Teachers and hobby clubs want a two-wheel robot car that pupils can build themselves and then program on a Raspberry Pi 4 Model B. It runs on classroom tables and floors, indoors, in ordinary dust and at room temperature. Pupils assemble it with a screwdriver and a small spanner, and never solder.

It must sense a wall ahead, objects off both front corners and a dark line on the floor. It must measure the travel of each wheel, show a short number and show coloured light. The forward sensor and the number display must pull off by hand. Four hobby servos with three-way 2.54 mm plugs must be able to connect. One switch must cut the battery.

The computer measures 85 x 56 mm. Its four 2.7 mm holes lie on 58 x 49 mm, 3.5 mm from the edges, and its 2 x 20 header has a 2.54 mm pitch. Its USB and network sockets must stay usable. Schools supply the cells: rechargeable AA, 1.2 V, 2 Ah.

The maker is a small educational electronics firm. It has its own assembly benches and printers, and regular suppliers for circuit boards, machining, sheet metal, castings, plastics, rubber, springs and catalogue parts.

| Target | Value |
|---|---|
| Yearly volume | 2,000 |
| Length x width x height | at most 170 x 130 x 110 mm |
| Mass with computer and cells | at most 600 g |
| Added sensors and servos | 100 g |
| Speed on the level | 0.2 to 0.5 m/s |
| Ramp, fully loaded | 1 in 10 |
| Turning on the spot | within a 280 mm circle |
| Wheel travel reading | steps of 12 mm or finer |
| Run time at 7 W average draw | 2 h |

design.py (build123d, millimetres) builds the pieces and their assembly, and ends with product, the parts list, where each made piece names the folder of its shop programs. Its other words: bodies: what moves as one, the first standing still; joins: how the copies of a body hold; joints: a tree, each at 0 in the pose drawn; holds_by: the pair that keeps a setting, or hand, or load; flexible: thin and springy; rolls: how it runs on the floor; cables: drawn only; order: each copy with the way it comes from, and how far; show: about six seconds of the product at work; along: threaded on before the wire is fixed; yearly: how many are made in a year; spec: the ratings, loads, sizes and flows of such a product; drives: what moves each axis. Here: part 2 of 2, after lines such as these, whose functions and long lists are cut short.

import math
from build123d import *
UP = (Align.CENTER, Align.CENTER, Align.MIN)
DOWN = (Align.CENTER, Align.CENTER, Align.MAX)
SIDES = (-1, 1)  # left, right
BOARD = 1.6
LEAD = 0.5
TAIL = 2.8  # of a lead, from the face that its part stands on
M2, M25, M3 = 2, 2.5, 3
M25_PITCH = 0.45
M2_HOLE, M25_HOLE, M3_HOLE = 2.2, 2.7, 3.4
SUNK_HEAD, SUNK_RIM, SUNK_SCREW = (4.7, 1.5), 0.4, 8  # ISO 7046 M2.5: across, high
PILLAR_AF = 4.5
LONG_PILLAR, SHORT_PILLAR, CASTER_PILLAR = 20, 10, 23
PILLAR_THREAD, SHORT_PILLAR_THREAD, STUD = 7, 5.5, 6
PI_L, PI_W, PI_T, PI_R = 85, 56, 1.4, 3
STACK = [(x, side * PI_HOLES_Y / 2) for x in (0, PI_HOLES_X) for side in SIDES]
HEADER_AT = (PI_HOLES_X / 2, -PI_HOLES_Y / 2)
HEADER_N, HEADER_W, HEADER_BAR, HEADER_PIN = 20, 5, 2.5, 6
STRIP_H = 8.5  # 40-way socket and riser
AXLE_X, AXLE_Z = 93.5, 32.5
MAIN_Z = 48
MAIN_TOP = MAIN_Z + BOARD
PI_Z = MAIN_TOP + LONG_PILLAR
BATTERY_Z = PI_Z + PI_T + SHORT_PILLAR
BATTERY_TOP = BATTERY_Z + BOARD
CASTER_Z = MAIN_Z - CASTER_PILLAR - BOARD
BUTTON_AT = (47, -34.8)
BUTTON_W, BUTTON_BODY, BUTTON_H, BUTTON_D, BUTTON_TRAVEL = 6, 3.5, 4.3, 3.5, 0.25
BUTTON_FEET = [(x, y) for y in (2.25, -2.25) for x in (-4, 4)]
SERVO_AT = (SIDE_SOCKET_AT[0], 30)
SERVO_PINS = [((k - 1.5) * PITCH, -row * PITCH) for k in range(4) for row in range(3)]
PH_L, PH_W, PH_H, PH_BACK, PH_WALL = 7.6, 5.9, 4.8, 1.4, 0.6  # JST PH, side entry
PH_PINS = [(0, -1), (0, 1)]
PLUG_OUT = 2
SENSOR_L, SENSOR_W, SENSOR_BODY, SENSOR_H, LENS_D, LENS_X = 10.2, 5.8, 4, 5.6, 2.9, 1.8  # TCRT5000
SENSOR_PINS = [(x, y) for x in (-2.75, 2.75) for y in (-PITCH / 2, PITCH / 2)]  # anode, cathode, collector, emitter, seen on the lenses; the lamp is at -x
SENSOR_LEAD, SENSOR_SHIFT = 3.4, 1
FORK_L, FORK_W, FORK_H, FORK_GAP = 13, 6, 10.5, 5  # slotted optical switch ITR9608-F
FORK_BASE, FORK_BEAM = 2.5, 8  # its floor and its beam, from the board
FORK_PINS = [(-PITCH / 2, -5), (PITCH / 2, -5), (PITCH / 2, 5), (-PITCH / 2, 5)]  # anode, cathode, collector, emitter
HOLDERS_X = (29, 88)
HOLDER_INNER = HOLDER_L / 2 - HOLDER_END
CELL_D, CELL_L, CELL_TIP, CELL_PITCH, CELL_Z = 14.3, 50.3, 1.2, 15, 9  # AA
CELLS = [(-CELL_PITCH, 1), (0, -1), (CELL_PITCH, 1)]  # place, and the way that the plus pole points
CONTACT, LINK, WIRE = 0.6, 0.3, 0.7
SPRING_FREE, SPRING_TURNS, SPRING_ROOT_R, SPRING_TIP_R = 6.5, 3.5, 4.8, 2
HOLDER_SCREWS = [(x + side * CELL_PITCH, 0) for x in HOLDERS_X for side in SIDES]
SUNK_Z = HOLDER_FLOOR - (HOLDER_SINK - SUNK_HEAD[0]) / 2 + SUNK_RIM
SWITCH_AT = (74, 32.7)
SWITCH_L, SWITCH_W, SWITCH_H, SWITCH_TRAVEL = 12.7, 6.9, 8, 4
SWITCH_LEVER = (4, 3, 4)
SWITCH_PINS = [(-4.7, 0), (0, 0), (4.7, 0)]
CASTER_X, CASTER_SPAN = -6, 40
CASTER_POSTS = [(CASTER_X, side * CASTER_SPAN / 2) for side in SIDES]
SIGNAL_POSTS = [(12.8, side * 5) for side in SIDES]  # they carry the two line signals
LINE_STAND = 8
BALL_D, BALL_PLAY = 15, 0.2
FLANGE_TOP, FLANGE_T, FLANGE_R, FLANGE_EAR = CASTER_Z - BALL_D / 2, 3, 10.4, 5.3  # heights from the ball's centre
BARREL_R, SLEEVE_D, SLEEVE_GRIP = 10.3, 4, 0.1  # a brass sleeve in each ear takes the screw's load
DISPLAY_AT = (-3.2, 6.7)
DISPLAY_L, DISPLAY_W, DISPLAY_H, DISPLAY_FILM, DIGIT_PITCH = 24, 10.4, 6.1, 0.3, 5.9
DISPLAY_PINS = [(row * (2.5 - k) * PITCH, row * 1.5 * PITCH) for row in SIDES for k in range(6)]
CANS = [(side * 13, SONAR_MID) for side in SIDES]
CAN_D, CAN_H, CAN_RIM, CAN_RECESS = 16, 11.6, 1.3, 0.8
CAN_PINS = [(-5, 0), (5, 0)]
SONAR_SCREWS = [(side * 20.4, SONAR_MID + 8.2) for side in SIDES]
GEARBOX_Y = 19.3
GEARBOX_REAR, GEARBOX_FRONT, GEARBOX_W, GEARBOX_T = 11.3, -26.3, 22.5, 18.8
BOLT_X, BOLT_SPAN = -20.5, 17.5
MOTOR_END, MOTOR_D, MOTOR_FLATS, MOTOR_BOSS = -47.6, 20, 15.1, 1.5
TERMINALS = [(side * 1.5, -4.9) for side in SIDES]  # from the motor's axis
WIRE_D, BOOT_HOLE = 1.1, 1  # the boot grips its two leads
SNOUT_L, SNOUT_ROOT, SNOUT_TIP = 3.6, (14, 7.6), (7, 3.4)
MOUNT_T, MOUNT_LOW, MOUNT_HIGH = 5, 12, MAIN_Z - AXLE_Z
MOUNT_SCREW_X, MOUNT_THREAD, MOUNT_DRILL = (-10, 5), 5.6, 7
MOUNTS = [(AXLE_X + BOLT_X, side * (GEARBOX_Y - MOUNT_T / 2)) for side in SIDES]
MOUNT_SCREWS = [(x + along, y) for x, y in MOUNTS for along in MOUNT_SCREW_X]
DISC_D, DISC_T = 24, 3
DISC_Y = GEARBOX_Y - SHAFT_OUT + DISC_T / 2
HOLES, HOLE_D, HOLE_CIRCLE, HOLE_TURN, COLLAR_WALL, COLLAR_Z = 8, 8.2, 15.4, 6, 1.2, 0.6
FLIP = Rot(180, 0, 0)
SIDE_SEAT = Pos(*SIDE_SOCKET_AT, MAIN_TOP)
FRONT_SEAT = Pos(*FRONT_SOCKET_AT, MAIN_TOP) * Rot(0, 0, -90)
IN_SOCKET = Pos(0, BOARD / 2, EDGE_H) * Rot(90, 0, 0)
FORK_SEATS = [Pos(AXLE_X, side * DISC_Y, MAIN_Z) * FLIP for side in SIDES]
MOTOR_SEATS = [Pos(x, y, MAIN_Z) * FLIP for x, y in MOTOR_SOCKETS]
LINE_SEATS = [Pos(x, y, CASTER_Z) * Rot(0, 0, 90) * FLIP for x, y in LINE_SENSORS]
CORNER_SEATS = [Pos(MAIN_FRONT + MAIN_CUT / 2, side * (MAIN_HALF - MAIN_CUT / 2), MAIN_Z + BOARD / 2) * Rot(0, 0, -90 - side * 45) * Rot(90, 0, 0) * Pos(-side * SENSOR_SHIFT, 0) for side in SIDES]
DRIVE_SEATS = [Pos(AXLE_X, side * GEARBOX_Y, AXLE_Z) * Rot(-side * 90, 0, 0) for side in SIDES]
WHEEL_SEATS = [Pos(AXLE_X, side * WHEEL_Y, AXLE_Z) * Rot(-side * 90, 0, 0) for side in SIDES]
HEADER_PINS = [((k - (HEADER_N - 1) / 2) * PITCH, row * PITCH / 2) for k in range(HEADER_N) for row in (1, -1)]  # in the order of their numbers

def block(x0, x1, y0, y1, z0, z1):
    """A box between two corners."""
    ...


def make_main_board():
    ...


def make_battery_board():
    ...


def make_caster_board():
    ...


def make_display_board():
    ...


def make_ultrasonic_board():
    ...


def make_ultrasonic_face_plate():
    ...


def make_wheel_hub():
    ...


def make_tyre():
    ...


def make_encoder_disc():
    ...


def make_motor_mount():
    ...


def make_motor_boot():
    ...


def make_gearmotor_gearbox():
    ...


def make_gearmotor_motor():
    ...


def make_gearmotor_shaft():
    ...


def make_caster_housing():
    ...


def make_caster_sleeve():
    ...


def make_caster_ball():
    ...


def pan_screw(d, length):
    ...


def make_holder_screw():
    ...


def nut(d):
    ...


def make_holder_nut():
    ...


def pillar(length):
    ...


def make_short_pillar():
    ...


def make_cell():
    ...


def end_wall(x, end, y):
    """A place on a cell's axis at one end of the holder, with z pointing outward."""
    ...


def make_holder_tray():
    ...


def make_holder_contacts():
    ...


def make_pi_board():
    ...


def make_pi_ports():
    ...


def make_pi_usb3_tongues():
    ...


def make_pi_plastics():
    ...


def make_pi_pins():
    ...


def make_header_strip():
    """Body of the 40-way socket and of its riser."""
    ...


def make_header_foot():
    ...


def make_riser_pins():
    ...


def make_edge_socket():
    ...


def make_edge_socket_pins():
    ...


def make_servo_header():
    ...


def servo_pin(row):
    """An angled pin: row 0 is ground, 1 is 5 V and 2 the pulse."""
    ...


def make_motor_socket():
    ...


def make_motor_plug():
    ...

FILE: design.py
def make_button_body():
    with BuildPart() as body:
        Box(BUTTON_W, BUTTON_W, BUTTON_BODY, align=UP)
        with Locations((0, 0, BUTTON_BODY)):
            with GridLocations(4.3, 4.3, 2, 2):  # staked posts
                Cylinder(0.5, 0.3, align=UP)
            Cylinder(BUTTON_D / 2 + 0.05, 0.8 + BUTTON_TRAVEL, align=DOWN, mode=Mode.SUBTRACT)
    return body.part


def make_button_feet():
    with BuildPart() as feet:
        for x, y in BUTTON_FEET:
            root = math.copysign(BUTTON_W / 2, x)
            add(block(root, root * 1.1, y - 0.35, y + 0.35, 0, 1.8))
            add(block(root, root * 1.5, y - 0.35, y + 0.35, 0, 0.3))
    return feet.part


def make_button_plunger():
    with BuildPart() as plunger:
        with Locations((0, 0, BUTTON_H)):
            Cylinder(BUTTON_D / 2, BUTTON_H - BUTTON_BODY + 0.8, align=DOWN)
        chamfer(plunger.edges().group_by(Axis.Z)[-1], 0.15)
    return plunger.part


def make_switch_body():
    with BuildPart() as body:
        Box(SWITCH_L, SWITCH_W, SWITCH_H, align=UP)
        fillet(body.edges().filter_by(Axis.X).group_by(Axis.Z)[-1], 0.5)
        with Locations((0, 0, SWITCH_H)):
            Box(SWITCH_LEVER[0] + SWITCH_TRAVEL, SWITCH_LEVER[1] + 0.1, 1, align=DOWN, mode=Mode.SUBTRACT)
        with Locations(*SWITCH_PINS):
            Box(1.2, 0.4, TAIL, align=DOWN)
    return body.part


def make_switch_lever():
    along, across, high = SWITCH_LEVER
    with BuildPart() as lever:
        with Locations((SWITCH_TRAVEL / 2, 0, SWITCH_H - 0.95)):
            Box(along, across, high + 0.95, align=UP)
        chamfer(lever.edges().group_by(Axis.Z)[-1], 0.3)
    return lever.part


def make_optical_fork():
    with BuildPart() as fork:
        Box(FORK_W, FORK_L, FORK_H, align=UP)
        chamfer(fork.edges().filter_by(Axis.Z).sort_by_distance((*FORK_PINS[0], 0))[0], 1)  # marks pin 1
        with Locations((0, 0, FORK_BASE)):
            Box(FORK_W, FORK_GAP, FORK_H, align=UP, mode=Mode.SUBTRACT)
        with Locations((0, 0, FORK_BEAM)):  # the beam's apertures
            Box(0.5, FORK_GAP + 1, 2, mode=Mode.SUBTRACT)
        with Locations(*FORK_PINS):
            Cylinder(LEAD / 2, TAIL, align=DOWN)
    return fork.part


def sensor_lens(x):
    with BuildPart() as lens:
        with Locations((x, 0, SENSOR_BODY)):
            Cylinder(LENS_D / 2, SENSOR_H - SENSOR_BODY - 0.1, align=UP)
        fillet(lens.edges().group_by(Axis.Z)[-1], 1.2)
    return lens.part


def make_obstacle_sensor():
    with BuildPart() as sensor:
        Box(SENSOR_L, SENSOR_W, SENSOR_BODY, align=UP)
        chamfer(sensor.edges().filter_by(Axis.Z).group_by(Axis.X)[0], 1.2)  # marks the emitter's end
        Box(0.6, SENSOR_W - 1.6, SENSOR_H, align=UP)  # light barrier
        add(sensor_lens(LENS_X))
    return sensor.part


def make_obstacle_sensor_emitter():
    return sensor_lens(-LENS_X)


def make_obstacle_sensor_leads():
    with BuildPart() as leads:  # two lie on each face of the board
        with Locations(*[(x, math.copysign(BOARD / 2 + LEAD / 2, y)) for x, y in SENSOR_PINS]):
            Box(LEAD, LEAD, SENSOR_LEAD, align=DOWN)
    return leads.part


def make_line_sensor():
    with BuildPart() as sensor:
        Box(SENSOR_L - 2, SENSOR_W - 1, LINE_STAND, align=UP)  # stand-off over the long leads
        with Locations((0, 0, LINE_STAND)):
            add(make_obstacle_sensor())
            add(make_obstacle_sensor_emitter())
        with Locations(*SENSOR_PINS):
            Cylinder(LEAD / 2, TAIL, align=DOWN)
    return sensor.part


def make_transducer_can():
    with BuildPart() as can:
        Cylinder(CAN_D / 2, CAN_H, align=UP)
        fillet(can.edges().group_by(Axis.Z)[-1], 0.6)
        with Locations((0, 0, CAN_H)):
            Cylinder(CAN_D / 2 - CAN_RIM, CAN_RECESS, align=DOWN, mode=Mode.SUBTRACT)
        with Locations(*CAN_PINS):
            Cylinder(0.4, TAIL, align=DOWN)
    return can.part


def make_transducer_mesh():
    with BuildPart() as mesh:
        with Locations((0, 0, CAN_H - CAN_RECESS)):
            Cylinder(CAN_D / 2 - CAN_RIM, 0.3, align=UP)
    return mesh.part


def digit_segments():
    """Four slanted digits of seven segments with their points, and the colon."""
    wide, high, bar, slant = 2.9, 2.9, 0.6, 0.14
    with BuildSketch(mode=Mode.PRIVATE) as digits:
        with GridLocations(DIGIT_PITCH, 0, 4, 1):
            with Locations(*[(slant * k * high, k * high) for k in (-1, 0, 1)]):
                SlotOverall(wide - 0.5, bar)
            with Locations(*[(side * wide / 2 + slant * k * high, k * high) for side in SIDES for k in (-0.5, 0.5)]):
                SlotOverall(high - 0.5, bar, rotation=90 - math.degrees(math.atan(slant)))
            with Locations((2.2, -high)):
                Circle(bar / 2 + 0.05)
        with Locations(*[(slant * k * high, k * high) for k in (-0.5, 0.5)]):
            Circle(bar / 2 + 0.05)
    return digits.sketch


def make_display_case():
    with BuildPart() as case:
        Box(DISPLAY_L, DISPLAY_W, DISPLAY_H, align=UP)
        with Locations((0, 0, DISPLAY_H)):
            Box(DISPLAY_L - 0.4, DISPLAY_W - 0.4, DISPLAY_FILM, align=DOWN, mode=Mode.SUBTRACT)
        with GridLocations(0, DISPLAY_W, 1, 2):  # its long sides are undercut between the corners
            Box(DISPLAY_L - 4, 1.4, 0.6, align=UP, mode=Mode.SUBTRACT)
        with Locations(*DISPLAY_PINS):
            Cylinder(LEAD / 2, TAIL, align=DOWN)
    return case.part


def make_display_face():
    with BuildPart() as face:
        with BuildSketch(Plane.XY.offset(DISPLAY_H)):
            Rectangle(DISPLAY_L - 0.4, DISPLAY_W - 0.4)
            add(digit_segments(), mode=Mode.SUBTRACT)
        extrude(amount=-DISPLAY_FILM)
    return face.part


def make_display_segments():
    with BuildPart() as segments:
        with BuildSketch(Plane.XY.offset(DISPLAY_H)):
            add(digit_segments())
        extrude(amount=-DISPLAY_FILM)
    return segments.part


if __name__ == "__main__":
    screw, long_screw, bolt, small_screw = pan_screw(M25, 6), pan_screw(M25, 10), pan_screw(M3, 30), pan_screw(M2, 6)
    long_pillar, short_pillar, caster_pillar = pillar(LONG_PILLAR), make_short_pillar(), pillar(CASTER_PILLAR)
    hub, tyre, disc, mount, boot = make_wheel_hub(), make_tyre(), make_encoder_disc(), make_motor_mount(), make_motor_boot()
    gearbox, motor, shaft = make_gearmotor_gearbox(), make_gearmotor_motor(), make_gearmotor_shaft()
    tray, contacts, cell = make_holder_tray(), make_holder_contacts(), make_cell()
    strip, foot = make_header_strip(), make_header_foot()
    ground_pin, supply_pin, pulse_pin = (servo_pin(row) for row in range(3))
    on_axis = Pos(0, 0, GEARBOX_T / 2)
    bolts = [seat * Pos(BOLT_X, end * BOLT_SPAN / 2) for seat in DRIVE_SEATS for end in SIDES]
    holders = [Pos(x, 0, BATTERY_TOP) for x in HOLDERS_X]
    computer, header = Pos(0, 0, PI_Z) * FLIP, Pos(*HEADER_AT, MAIN_TOP)
    button, switch, servos = Pos(*BUTTON_AT, MAIN_TOP), Pos(*SWITCH_AT, BATTERY_TOP), Pos(*SERVO_AT, MAIN_TOP)
    ball, sonar = Pos(CASTER_X, 0, BALL_D / 2), FRONT_SEAT * IN_SOCKET
    display = SIDE_SEAT * IN_SOCKET * Pos(*DISPLAY_AT, BOARD)
    cans = [sonar * Pos(x, y, BOARD) for x, y in CANS]
    assembly = Compound(children=[
        Pos(0, 0, MAIN_Z) * make_main_board(),  # Main board-1
        Pos(0, 0, BATTERY_Z) * make_battery_board(),  # Battery board-1
        Pos(0, 0, CASTER_Z) * make_caster_board(),  # Caster board-1
        SIDE_SEAT * IN_SOCKET * make_display_board(),  # Display board-1
        sonar * make_ultrasonic_board(),  # Ultrasonic board-1
        sonar * Pos(0, 0, BOARD) * make_ultrasonic_face_plate(),  # Ultrasonic face plate-1
        *[seat * Rot(0, 0, HOLE_TURN) * hub for seat in WHEEL_SEATS],  # Wheel hub
        *[seat * tyre for seat in WHEEL_SEATS],  # Tyre
        *[Pos(AXLE_X, side * (DISC_Y + DISC_T / 2), AXLE_Z) * Rot(side * 90, 0, 0) * Rot(0, 0, -HOLE_TURN) * disc for side in SIDES],  # Encoder disc
        *[Pos(x, y, AXLE_Z) * Rot(90, 0, 0) * mount for x, y in MOUNTS],  # Motor mount
        *[seat * on_axis * boot for seat in DRIVE_SEATS],  # Motor boot
        *[seat * gearbox for seat in DRIVE_SEATS],  # Gearmotor gearbox
        *[seat * on_axis * motor for seat in DRIVE_SEATS],  # Gearmotor motor
        *[seat * Rot(0, 0, HOLE_TURN) * shaft for seat in DRIVE_SEATS],  # Gearmotor shaft
        *[at * Pos(0, 0, GEARBOX_T) * bolt for at in bolts],  # Motor screw
        *[at * Pos(0, 0, -MOUNT_T) * FLIP * nut(M3) for at in bolts],  # Motor nut
        ball * make_caster_housing(),  # Caster housing-1
        *[Pos(x, y, CASTER_Z) * make_caster_sleeve() for x, y in CASTER_POSTS],  # Caster sleeve
        ball * make_caster_ball(),  # Caster ball-1
        *[Pos(x, y, MAIN_TOP) * long_pillar for x, y in STACK],  # Long pillar
        *[Pos(x, y, PI_Z + PI_T) * short_pillar for x, y in STACK],  # Short pillar
        *[Pos(x, y, CASTER_Z + BOARD) * caster_pillar for x, y in CASTER_POSTS + SIGNAL_POSTS],  # Caster pillar
        *[Pos(x, y, MAIN_Z) * FLIP * screw for x, y in STACK],  # Board screw
        *[Pos(x, y, MAIN_TOP) * screw for x, y in MOUNT_SCREWS + CASTER_POSTS + SIGNAL_POSTS],  # Board screw
        *[Pos(x, y, BATTERY_TOP) * screw for x, y in STACK],  # Board screw
        *[Pos(x, y, CASTER_Z) * FLIP * screw for x, y in SIGNAL_POSTS],  # Board screw
        *[Pos(x, y, CASTER_Z - FLANGE_T) * FLIP * long_screw for x, y in CASTER_POSTS],  # Caster screw
        *[sonar * Pos(x, y, 2 * BOARD) * small_screw for x, y in SONAR_SCREWS],  # Face plate screw
        *[sonar * Pos(x, y) * FLIP * nut(M2) for x, y in SONAR_SCREWS],  # Face plate nut
        *[at * tray for at in holders],  # Cell holder
        *[at * contacts for at in holders],  # Cell holder contacts
        *[Pos(x, y, BATTERY_TOP + SUNK_Z) * make_holder_screw() for x, y in HOLDER_SCREWS],  # Holder screw
        *[Pos(x, y, BATTERY_Z) * FLIP * make_holder_nut() for x, y in HOLDER_SCREWS],  # Holder nut
        *[at * end_wall(x, way, HOLDER_INNER - CONTACT - CELL_L) * cell for at in holders for x, way in CELLS],  # Cell
        computer * make_pi_board(),  # Raspberry Pi-1
        computer * make_pi_ports(),  # Raspberry Pi ports-1
        computer * make_pi_plastics(),  # Raspberry Pi plastics-1
        computer * make_pi_usb3_tongues(),  # Raspberry Pi USB tongues-1
        computer * make_pi_pins(),  # Raspberry Pi pins-1
        header * strip,  # Header socket-1
        *[header * Pos(x, 0) * Rot(0, 0, 0 if y > 0 else 180) * foot for x, y in HEADER_PINS],  # Header socket foot
        header * Pos(0, 0, STRIP_H) * strip,  # Header riser-1
        header * Pos(0, 0, STRIP_H) * make_riser_pins(),  # Header riser pins-1
        *[seat * make_edge_socket() for seat in (SIDE_SEAT, FRONT_SEAT)],  # Edge socket
        *[seat * make_edge_socket_pins() for seat in (SIDE_SEAT, FRONT_SEAT)],  # Edge socket pins
        servos * make_servo_header(),  # Servo header-1
        *[servos * Pos(x, 0) * ground_pin for x, _ in SERVO_PINS[::3]],  # Servo ground pin
        *[servos * Pos(x, 0) * supply_pin for x, _ in SERVO_PINS[::3]],  # Servo supply pin
        *[servos * Pos(x, 0) * pulse_pin for x, _ in SERVO_PINS[::3]],  # Servo pulse pin
        *[seat * make_motor_socket() for seat in MOTOR_SEATS],  # Motor socket
        *[seat * make_motor_plug() for seat in MOTOR_SEATS[:2]],  # Motor plug
        button * make_button_body(),  # Button-1
        button * make_button_feet(),  # Button feet-1
        button * make_button_plunger(),  # Button plunger-1
        switch * make_switch_body(),  # Power switch-1
        switch * make_switch_lever(),  # Power switch lever-1
        *[seat * make_optical_fork() for seat in FORK_SEATS],  # Encoder fork
        *[seat * make_obstacle_sensor() for seat in CORNER_SEATS],  # Obstacle sensor
        *[seat * make_obstacle_sensor_emitter() for seat in CORNER_SEATS],  # Obstacle sensor emitter
        *[seat * make_obstacle_sensor_leads() for seat in CORNER_SEATS],  # Obstacle sensor leads
        *[seat * make_line_sensor() for seat in LINE_SEATS],  # Line sensor
        *[at * make_transducer_can() for at in cans],  # Ultrasonic transducer
        *[at * make_transducer_mesh() for at in cans],  # Ultrasonic transducer mesh
        display * make_display_case(),  # Display-1
        display * make_display_face(),  # Display face-1
        display * make_display_segments(),  # Display segments-1
    ])


def copies(name, *numbers):
    return [f"{name}-{n}" for n in numbers]


def made(folder, material, finish):
    return {"folder": folder, "material": material, "finish": finish}


def unit(name, *parts):
    """The pieces of one bought unit, each (piece, material, finish, grams)."""
    return {piece: {"bought": name, "material": material, "finish": finish, "grams": grams} for piece, material, finish, grams in parts}


def thread(male, start, end):
    return {"male": male, "d": M25, "pitch": M25_PITCH, "from": [0, 0, start], "to": [0, 0, end]}


def brass_pillar(name, grams, *threads):
    return {"bought": f"{name}, {PILLAR_AF} across flats, brass", "material": "brass", "finish": "brass", "grams": grams, "threads": list(threads)}


def put(names, way, travel):
    return {"put": names, "from": list(way), "travel": travel}


def motor_lead(side, k):
    """One wire from a motor's terminal, out through its boot, to the plug under the main board."""
    terminal = DRIVE_SEATS[side] * Pos(MOTOR_END - MOTOR_BOSS, TERMINALS[k][0], GEARBOX_T / 2 + TERMINALS[k][1])
    plug = MOTOR_SEATS[side] * Pos(PH_L - PH_BACK + PLUG_OUT, PH_PINS[k][1], PH_H / 2)
    bend, inward = terminal * Pos(-SNOUT_L - 4.6, 0, -4.5), -SIDES[side]
    way = [(terminal, AHEAD), (terminal * Pos(-SNOUT_L - 0.2, 0), AHEAD), (bend, (-0.35, 0.9 * inward, 0.25)), (plug * Pos(1, 0), AHEAD), (plug, AHEAD)]
    return {"d": WIRE_D, "finish": ("black pvc", "red pvc")[side != k], "through": [["chassis", list(at.position), list(along)] for at, along in way]}


ABOVE, BELOW, AHEAD, BEHIND, LEFT, RIGHT = (0, 0, 1), (0, 0, -1), (-1, 0, 0), (1, 0, 0), (0, -1, 0), (0, 1, 0)
RED_MASK, BLACK, WHITE = "#b3261e plastic", "black plastic", "white plastic"
HOLDER = f"battery holder 3 x AA, 57 x 47 x 16, solder pins, conical springs of {WIRE} wire, free length {SPRING_FREE}, 8 N on the cell"
HEADER_FEET = copies("Header socket foot", *range(1, 2 * HEADER_N + 1))
SERVO_LINES = ("ground", "supply", "pulse")
SERVO_CONTACTS = [pin for line in SERVO_LINES for pin in copies(f"Servo {line} pin", 1, 2, 3, 4)]
RASPBERRY_PI = ["Raspberry Pi-1", "Raspberry Pi ports-1", "Raspberry Pi plastics-1", "Raspberry Pi USB tongues-1", "Raspberry Pi pins-1"]


def drive_steps(n, outward):
    inward = [-v for v in outward]
    return {"group": f"drive {n}", "steps": [
        {"put": [f"Gearmotor gearbox-{n}", f"Gearmotor motor-{n}", f"Gearmotor shaft-{n}"]}, put([f"Motor boot-{n}"], AHEAD, 30), put([f"Motor mount-{n}"], inward, 15),
        put(copies("Motor screw", 2 * n - 1, 2 * n), outward, 35), put(copies("Motor nut", 2 * n - 1, 2 * n), inward, 10), put([f"Encoder disc-{n}"], inward, 10)]}


def cell_steps(first):
    """The outer cells go in under the lips, then the middle one."""
    return [{"put": [f"Cell-{first}"], "path": [[4, 0, 4], [0, 0, 20]]}, {"put": [f"Cell-{first + 2}"], "path": [[-4, 0, 4], [0, 0, 20]]}, put([f"Cell-{first + 1}"], ABOVE, 25)]


product = {
    "name": "Two-wheel robot car for the Raspberry Pi",
    "yearly": 2000,
    "pieces": {
        "Main board": made("main_board", "FR4", RED_MASK),
        "Battery board": made("battery_board", "FR4", RED_MASK),
        "Caster board": made("caster_board", "FR4", RED_MASK),
        "Display board": made("display_board", "FR4", RED_MASK),
        "Ultrasonic board": made("ultrasonic_board", "FR4", WHITE),
        "Ultrasonic face plate": made("ultrasonic_face_plate", "FR4", WHITE),
        "Wheel hub": made("wheel_hub", "ABS", WHITE),
        "Tyre": made("tyre", "rubber NR", "black rubber"),
        "Encoder disc": made("encoder_disc", "ABS", BLACK),
        "Motor mount": {**made("motor_mount", "aluminium 6061-T6", "aluminium"),
                        "threads": [{"male": False, "d": M25, "pitch": M25_PITCH, "from": [x, MOUNT_HIGH, 0], "to": [x, MOUNT_HIGH - MOUNT_THREAD, 0]} for x in MOUNT_SCREW_X]},
        "Motor boot": made("motor_boot", "rubber EPDM", "black rubber"),
        "Caster housing": made("caster_housing", "acetal (POM)", WHITE),
        **unit(f"brass spacer sleeve for M2.5, {SLEEVE_D} x {M25_HOLE} x {FLANGE_T}, compression limiter", ("Caster sleeve", "brass", "brass", 0.17)),
        "Caster ball": {"bought": "BALL 15"},
        **unit("yellow TT gearmotor with a 130 brushed motor, 1:120, 6 V, 80 rpm, 0.17 N m stalled, double shaft", ("Gearmotor gearbox", "abs", "#f2d21b plastic", 12),
               ("Gearmotor motor", "zinc steel", "zinc steel", 17), ("Gearmotor shaft", "pom", WHITE, 1)),
        "Motor screw": {"bought": "ISO7045 M3x30"},
        "Motor nut": {"bought": "ISO4032 M3"},
        "Board screw": {"bought": "ISO7045 M2.5x6"},
        "Caster screw": {"bought": "ISO7045 M2.5x10"},
        "Holder screw": {"bought": f"countersunk cross-recess screw ISO 7046 M2.5 x {SUNK_SCREW}", "material": "steel", "finish": "zinc steel", "grams": 0.3,
                         "threads": [thread(True, -SUNK_HEAD[1], -SUNK_SCREW)]},
        "Holder nut": {"bought": "ISO10511 M2.5"},
        "Face plate screw": {"bought": "ISO7045 M2x6"},
        "Face plate nut": {"bought": "ISO4032 M2"},
        "Long pillar": brass_pillar(f"hexagon standoff M2.5 x {LONG_PILLAR}, female-female", 2.4, thread(False, 0, PILLAR_THREAD), thread(False, LONG_PILLAR, LONG_PILLAR - PILLAR_THREAD)),
        "Caster pillar": brass_pillar(f"hexagon standoff M2.5 x {CASTER_PILLAR}, female-female", 2.8, thread(False, 0, PILLAR_THREAD), thread(False, CASTER_PILLAR, CASTER_PILLAR - PILLAR_THREAD)),

        "Short pillar": brass_pillar(f"male-female hexagon standoff M2.5 x {SHORT_PILLAR} + {STUD}", 1.5, thread(True, 0, -STUD), thread(False, SHORT_PILLAR, SHORT_PILLAR - SHORT_PILLAR_THREAD)),
        **unit(HOLDER, ("Cell holder", "pp", BLACK, 9)),
        "Cell holder contacts": {"bought": HOLDER, "material": "spring steel, nickel plated", "finish": "nickel", "grams": 2.2, "flexible": True},
        **unit("AA NiMH rechargeable cell 1.2 V 2 Ah", ("Cell", "steel", "#b9bcba paint", 27)),
        **unit("Raspberry Pi 4 Model B computer with memory card, 5 V 5 W", ("Raspberry Pi", "FR4", "#1d6b45 plastic", 18), ("Raspberry Pi ports", "steel", "nickel", 18),
               ("Raspberry Pi plastics", "pbt", BLACK, 8), ("Raspberry Pi USB tongues", "pbt", "#1f74d0 plastic", 1), ("Raspberry Pi pins", "brass", "tin", 1.5)),
        **unit("pin header, female 2x20, 2.54 mm pitch, 8.5 mm high, surface mount", ("Header socket", "pbt, glass-filled", BLACK, 2.6), ("Header socket foot", "phosphor bronze", "tin", 0.003)),
        **unit("stacking header, female to male 2x20, 2.54 mm pitch, 8.5 mm high", ("Header riser", "pbt, glass-filled", BLACK, 2.6), ("Header riser pins", "phosphor bronze", "gold", 1)),
        **unit("card edge socket 2x5, 2.54 mm pitch, 15.24 mm slot, for a 1.6 mm board", ("Edge socket", "pbt, glass-filled", BLACK, 2.2), ("Edge socket pins", "phosphor bronze", "tin", 0.25)),
        **unit("pin header 3x4, 2.54 mm pitch, angled", ("Servo header", "pbt, glass-filled", BLACK, 0.3),
               *[(f"Servo {line} pin", "brass", "gold", 0.06) for line in SERVO_LINES]),
        **unit("JST PH socket S2B-PH-K, 2 poles, 2 A", ("Motor socket", "pa66", WHITE, 0.2)),
        **unit("JST PH plug PHR-2, 2 poles, 2 A", ("Motor plug", "pa66", WHITE, 0.1)),
        **unit("tactile push button 6 x 6, SMD, 12 V 50 mA", ("Button", "pa6", BLACK, 0.2), ("Button feet", "brass", "tin", 0.025), ("Button plunger", "pom", BLACK, 0.03)),
        **unit("slide switch SPDT, 12.7 x 6.9, 4 mm travel, lever 4, 3 A", ("Power switch", "zinc steel", "zinc steel", 1.54), ("Power switch lever", "pom", BLACK, 0.3)),
        **unit("slotted optical switch ITR9608-F, 5 mm gap, 8 mm deep, beam 2.5 mm from the tips, wheel encoder", ("Encoder fork", "pc", BLACK, 0.7)),
        **unit("reflective infrared sensor TCRT5000", ("Obstacle sensor", "pc", BLACK, 0.25), ("Obstacle sensor emitter", "epoxy", "#3c62b0 plastic", 0.02), ("Obstacle sensor leads", "copper", "tin", 0.03)),
        **unit("reflective infrared sensor TCRT5000L on a stand-off", ("Line sensor", "pc", BLACK, 0.6)),
        **unit("ultrasonic transducer 40 kHz, 16 mm", ("Ultrasonic transducer", "aluminium", "aluminium", 2), ("Ultrasonic transducer mesh", "pa6", BLACK, 0.05)),
        **unit("LED display, four digits of 0.25 inch, common cathode, red", ("Display", "abs", WHITE, 1.8), ("Display face", "pet", BLACK, 0.1), ("Display segments", "epoxy", "#ff4a30 plastic", 0.02)),
    },
    "bodies": {
        "chassis": ["Main board-1"],
        "left wheel": ["Wheel hub-1", "Tyre-1", "Gearmotor shaft-1", "Encoder disc-1"],
        "right wheel": ["Wheel hub-2", "Tyre-2", "Gearmotor shaft-2", "Encoder disc-2"],
        "ball": ["Caster ball-1"],
        "switch lever": ["Power switch lever-1"],
        "plunger": ["Button plunger-1"],
    },
    "joins": [
        *[[f"{part}-{n}", f"Gearmotor shaft-{n}", "press"] for n in (1, 2) for part in ("Wheel hub", "Encoder disc")],
        *[[f"{a}-{n}", f"{b}-{n}", "press"] for n in (1, 2) for a, b in (("Tyre", "Wheel hub"), ("Motor boot", "Gearmotor gearbox"))],
        *[[part, "Main board-1", "solder"] for part in [*HEADER_FEET, *SERVO_CONTACTS, "Button feet-1", *copies("Edge socket pins", 1, 2), *copies("Motor socket", 1, 2, 3, 4),
                                                        *copies("Encoder fork", 1, 2), *copies("Obstacle sensor leads", 1, 2)]],
        *[[part, "Battery board-1", "solder"] for part in ["Power switch-1", *copies("Cell holder contacts", 1, 2)]],
        *[[part, "Caster board-1", "solder"] for part in copies("Line sensor", 1, 2)],
        *[[part, "Ultrasonic board-1", "solder"] for part in copies("Ultrasonic transducer", 1, 2)],
        ["Display-1", "Display board-1", "solder"],
        ["Caster ball-1", "Caster housing-1", "snap"],
        *[[sleeve, "Caster housing-1", "press"] for sleeve in copies("Caster sleeve", 1, 2)],
        *[[pin, "Servo header-1", "press"] for pin in SERVO_CONTACTS],
        *[[f"Edge socket pins-{n}", f"Edge socket-{n}", "press"] for n in (1, 2)],
        ["Raspberry Pi USB tongues-1", "Raspberry Pi ports-1", "press"],
        ["Raspberry Pi ports-1", "Raspberry Pi-1", "solder"],
        *[[part, "Display-1", "glue"] for part in ("Display face-1", "Display segments-1")],
        *[[f"Motor plug-{n}", f"Motor socket-{n}", "press"] for n in (1, 2)],
        ["Header riser pins-1", "Header socket-1", "press"],
        ["Raspberry Pi pins-1", "Header riser-1", "press"],
        ["Display board-1", "Edge socket-1", "press"],
        ["Ultrasonic board-1", "Edge socket-2", "press"],
    ],
    "joints": [
        {"name": "left wheel", "type": "hinge", "on": "chassis", "moves": "left wheel", "at": [AXLE_X, -GEARBOX_Y - GEARBOX_T / 2, AXLE_Z], "axis": [0, -1, 0]},
        {"name": "right wheel", "type": "hinge", "on": "chassis", "moves": "right wheel", "at": [AXLE_X, GEARBOX_Y + GEARBOX_T / 2, AXLE_Z], "axis": [0, -1, 0]},
        {"name": "caster", "type": "ball", "on": "chassis", "moves": "ball", "at": [CASTER_X, 0, BALL_D / 2], "axis": [0, -1, 0]},
        {"name": "power", "type": "slide", "on": "chassis", "moves": "switch lever", "at": [*SWITCH_AT, BATTERY_TOP + SWITCH_H], "axis": [-1, 0, 0], "range": [0, SWITCH_TRAVEL],
         "holds_by": ["Power switch lever-1", "Power switch-1"]},
        {"name": "button", "type": "slide", "on": "chassis", "moves": "plunger", "at": [*BUTTON_AT, MAIN_TOP + BUTTON_H], "axis": [0, 0, -1], "range": [0, BUTTON_TRAVEL]},
    ],
    "drives": [{"joint": f"{side} wheel", "by": [f"Gearmotor gearbox-{n}", f"Gearmotor shaft-{n}"], "rated": 0.04, "peak": 0.17, "speed": 480} for n, side in ((1, "left"), (2, "right"))],
    "rolls": {"along": [-1, 0, 0], "wheels": [["left wheel", "Tyre-1"], ["right wheel", "Tyre-2"], ["caster.turn", "Caster ball-1"]]},
    # Rails: six NiMH cells give 7.2 V, through a 3 A fuse at each holder's plus pin, the slide switch (the only stop), a reverse guard and the rear right pillar.
    #   The switch cuts motors and servos even while the computer runs on its own USB-C lead: an ideal diode keeps that supply out of the other rails.
    #   5.1 V, 3 A: LMR33630 on the main board, for the computer and the 3.3 V rail alone (1.2 A, through the ideal diode).
    #     It holds down to 5.4 V at its inlet, and both motors starting pull the pack to 5.8 V.
    #     If spent cells or stalled servos let this rail fall to 4.7 V, its power-good line turns off motors and servos, and the computer runs on.
    #   5 V, 2 A: TPS54202 on the main board, for the four servo sockets (1 A in use); it bears a short.
    #   5 V, 1.5 A: TPS54202 on the battery board, for its ten lamps.
    #   3.3 V, 0.8 A: AMS1117 on the main board, for sensors and modules (each has a reverse guard); the front caster pillars take it and ground down.
    # Motors: 7.2 V, pulsed, from a DRV8848 (it brakes by shorting) that limits each to 0.83 A, its stall current at 6 V. Each has a 0.35 A resettable fuse,
    #   which opens on a held wheel (it runs on 0.25 A), a 2 A JST PH plug and the two wires below.
    #   Left: bridge B, GPIO 26 and 19.  Right: bridge A, GPIO 21 and 16.
    # Without cables: wheel forks, GPIO 5 and 6; obstacle sensors, 22 and 17; line sensors, 23 and 27, up the rear caster pillars; lamps, 18, up the front left pillar;
    #   button, 15; light sensors and battery volts, MCP3008 on SPI; ultrasonic module, 20, and display, I2C, through their edge sockets.
    "cables": [motor_lead(side, k) for side in (0, 1) for k in (0, 1)],
    "order": [
        {"put": ["Main board-1"]},
        put(["Header socket-1", *HEADER_FEET], ABOVE, 15),
        put(["Button-1", "Button feet-1", "Button plunger-1"], ABOVE, 15),
        put(["Servo header-1", *SERVO_CONTACTS], ABOVE, 15),
        *[put([f"Edge socket-{n}", f"Edge socket pins-{n}"], ABOVE, 15) for n in (1, 2)],
        *[put([f"Obstacle sensor-{n}", f"Obstacle sensor emitter-{n}", f"Obstacle sensor leads-{n}"], (-1, side, 0), 10) for n, side in zip((1, 2), SIDES)],
        put(copies("Encoder fork", 1, 2) + copies("Motor socket", 1, 2, 3, 4), BELOW, 10),
        put(copies("Long pillar", 1, 2, 3, 4), ABOVE, 20),
        put(copies("Board screw", 1, 2, 3, 4), BELOW, 15),
        drive_steps(1, LEFT), put(["@drive 1"], BELOW, 30), put(copies("Board screw", 5, 6), ABOVE, 15),
        drive_steps(2, RIGHT), put(["@drive 2"], BELOW, 30), put(copies("Board screw", 7, 8), ABOVE, 15),
        put(copies("Motor plug", 1, 2), BEHIND, 8),
        {"group": "caster", "steps": [
            {"put": ["Caster board-1"]}, put(copies("Line sensor", 1, 2), BELOW, 10), put(copies("Caster pillar", 3, 4), ABOVE, 10), put(copies("Board screw", 17, 18), BELOW, 25),
            {"group": "caster housing", "steps": [{"put": ["Caster housing-1"]}, put(copies("Caster sleeve", 1, 2), ABOVE, 8)]},
            put(["@caster housing"], BELOW, 25), put(copies("Caster pillar", 1, 2), ABOVE, 10), put(copies("Caster screw", 1, 2), BELOW, 20), put(["Caster ball-1"], BELOW, 20)]},
        put(["@caster"], BELOW, 20), put(copies("Board screw", 9, 10, 11, 12), ABOVE, 15),
        put(["Header riser-1", "Header riser pins-1"], ABOVE, 15),
        put(RASPBERRY_PI, ABOVE, 25),
        put(copies("Short pillar", 1, 2, 3, 4), ABOVE, 15),
        {"group": "battery deck", "steps": [
            {"put": ["Battery board-1"]}, put(["Power switch-1", "Power switch lever-1"], ABOVE, 10),
            *[put([f"Cell holder-{n}", f"Cell holder contacts-{n}"], ABOVE, 20) for n in (1, 2)],
            put(copies("Holder screw", 1, 2, 3, 4), ABOVE, 25), put(copies("Holder nut", 1, 2, 3, 4), BELOW, 10)]},
        put(["@battery deck"], ABOVE, 20), put(copies("Board screw", 13, 14, 15, 16), ABOVE, 25),
        *[step for n, outward in ((1, LEFT), (2, RIGHT)) for step in (
            {"group": f"wheel {n}", "steps": [{"put": [f"Wheel hub-{n}"]}, put([f"Tyre-{n}"], outward, 20)]}, put([f"@wheel {n}"], outward, 15))],
        {"group": "display module", "steps": [{"put": ["Display board-1"]}, put(["Display-1", "Display face-1", "Display segments-1"], LEFT, 10)]},
        put(["@display module"], ABOVE, 45),
        {"group": "ultrasonic module", "steps": [
            {"put": ["Ultrasonic board-1"]}, *[put([f"Ultrasonic transducer-{n}", f"Ultrasonic transducer mesh-{n}"], AHEAD, 10) for n in (1, 2)],
            put(["Ultrasonic face plate-1"], AHEAD, 15), put(copies("Face plate screw", 1, 2), AHEAD, 20), put(copies("Face plate nut", 1, 2), BEHIND, 8)]},
        put(["@ultrasonic module"], ABOVE, 45),
        *cell_steps(1), *cell_steps(4),
    ],
    "show": [
        {"move": {"button": BUTTON_TRAVEL}, "light": True, "seconds": 0.5},
        {"move": {"button": 0}, "seconds": 0.3},
        {"move": {"roll": 400}, "seconds": 2.4},
        {"move": {"roll": 0}, "seconds": 2.4},
        {"move": {"power": SWITCH_TRAVEL}, "light": False, "seconds": 0.4},
    ],
    "spec": {"size": [153.6, 118, 98.8], "grams": 490, "volts": 7.2, "watts": 7, "run_hours": 2},
}
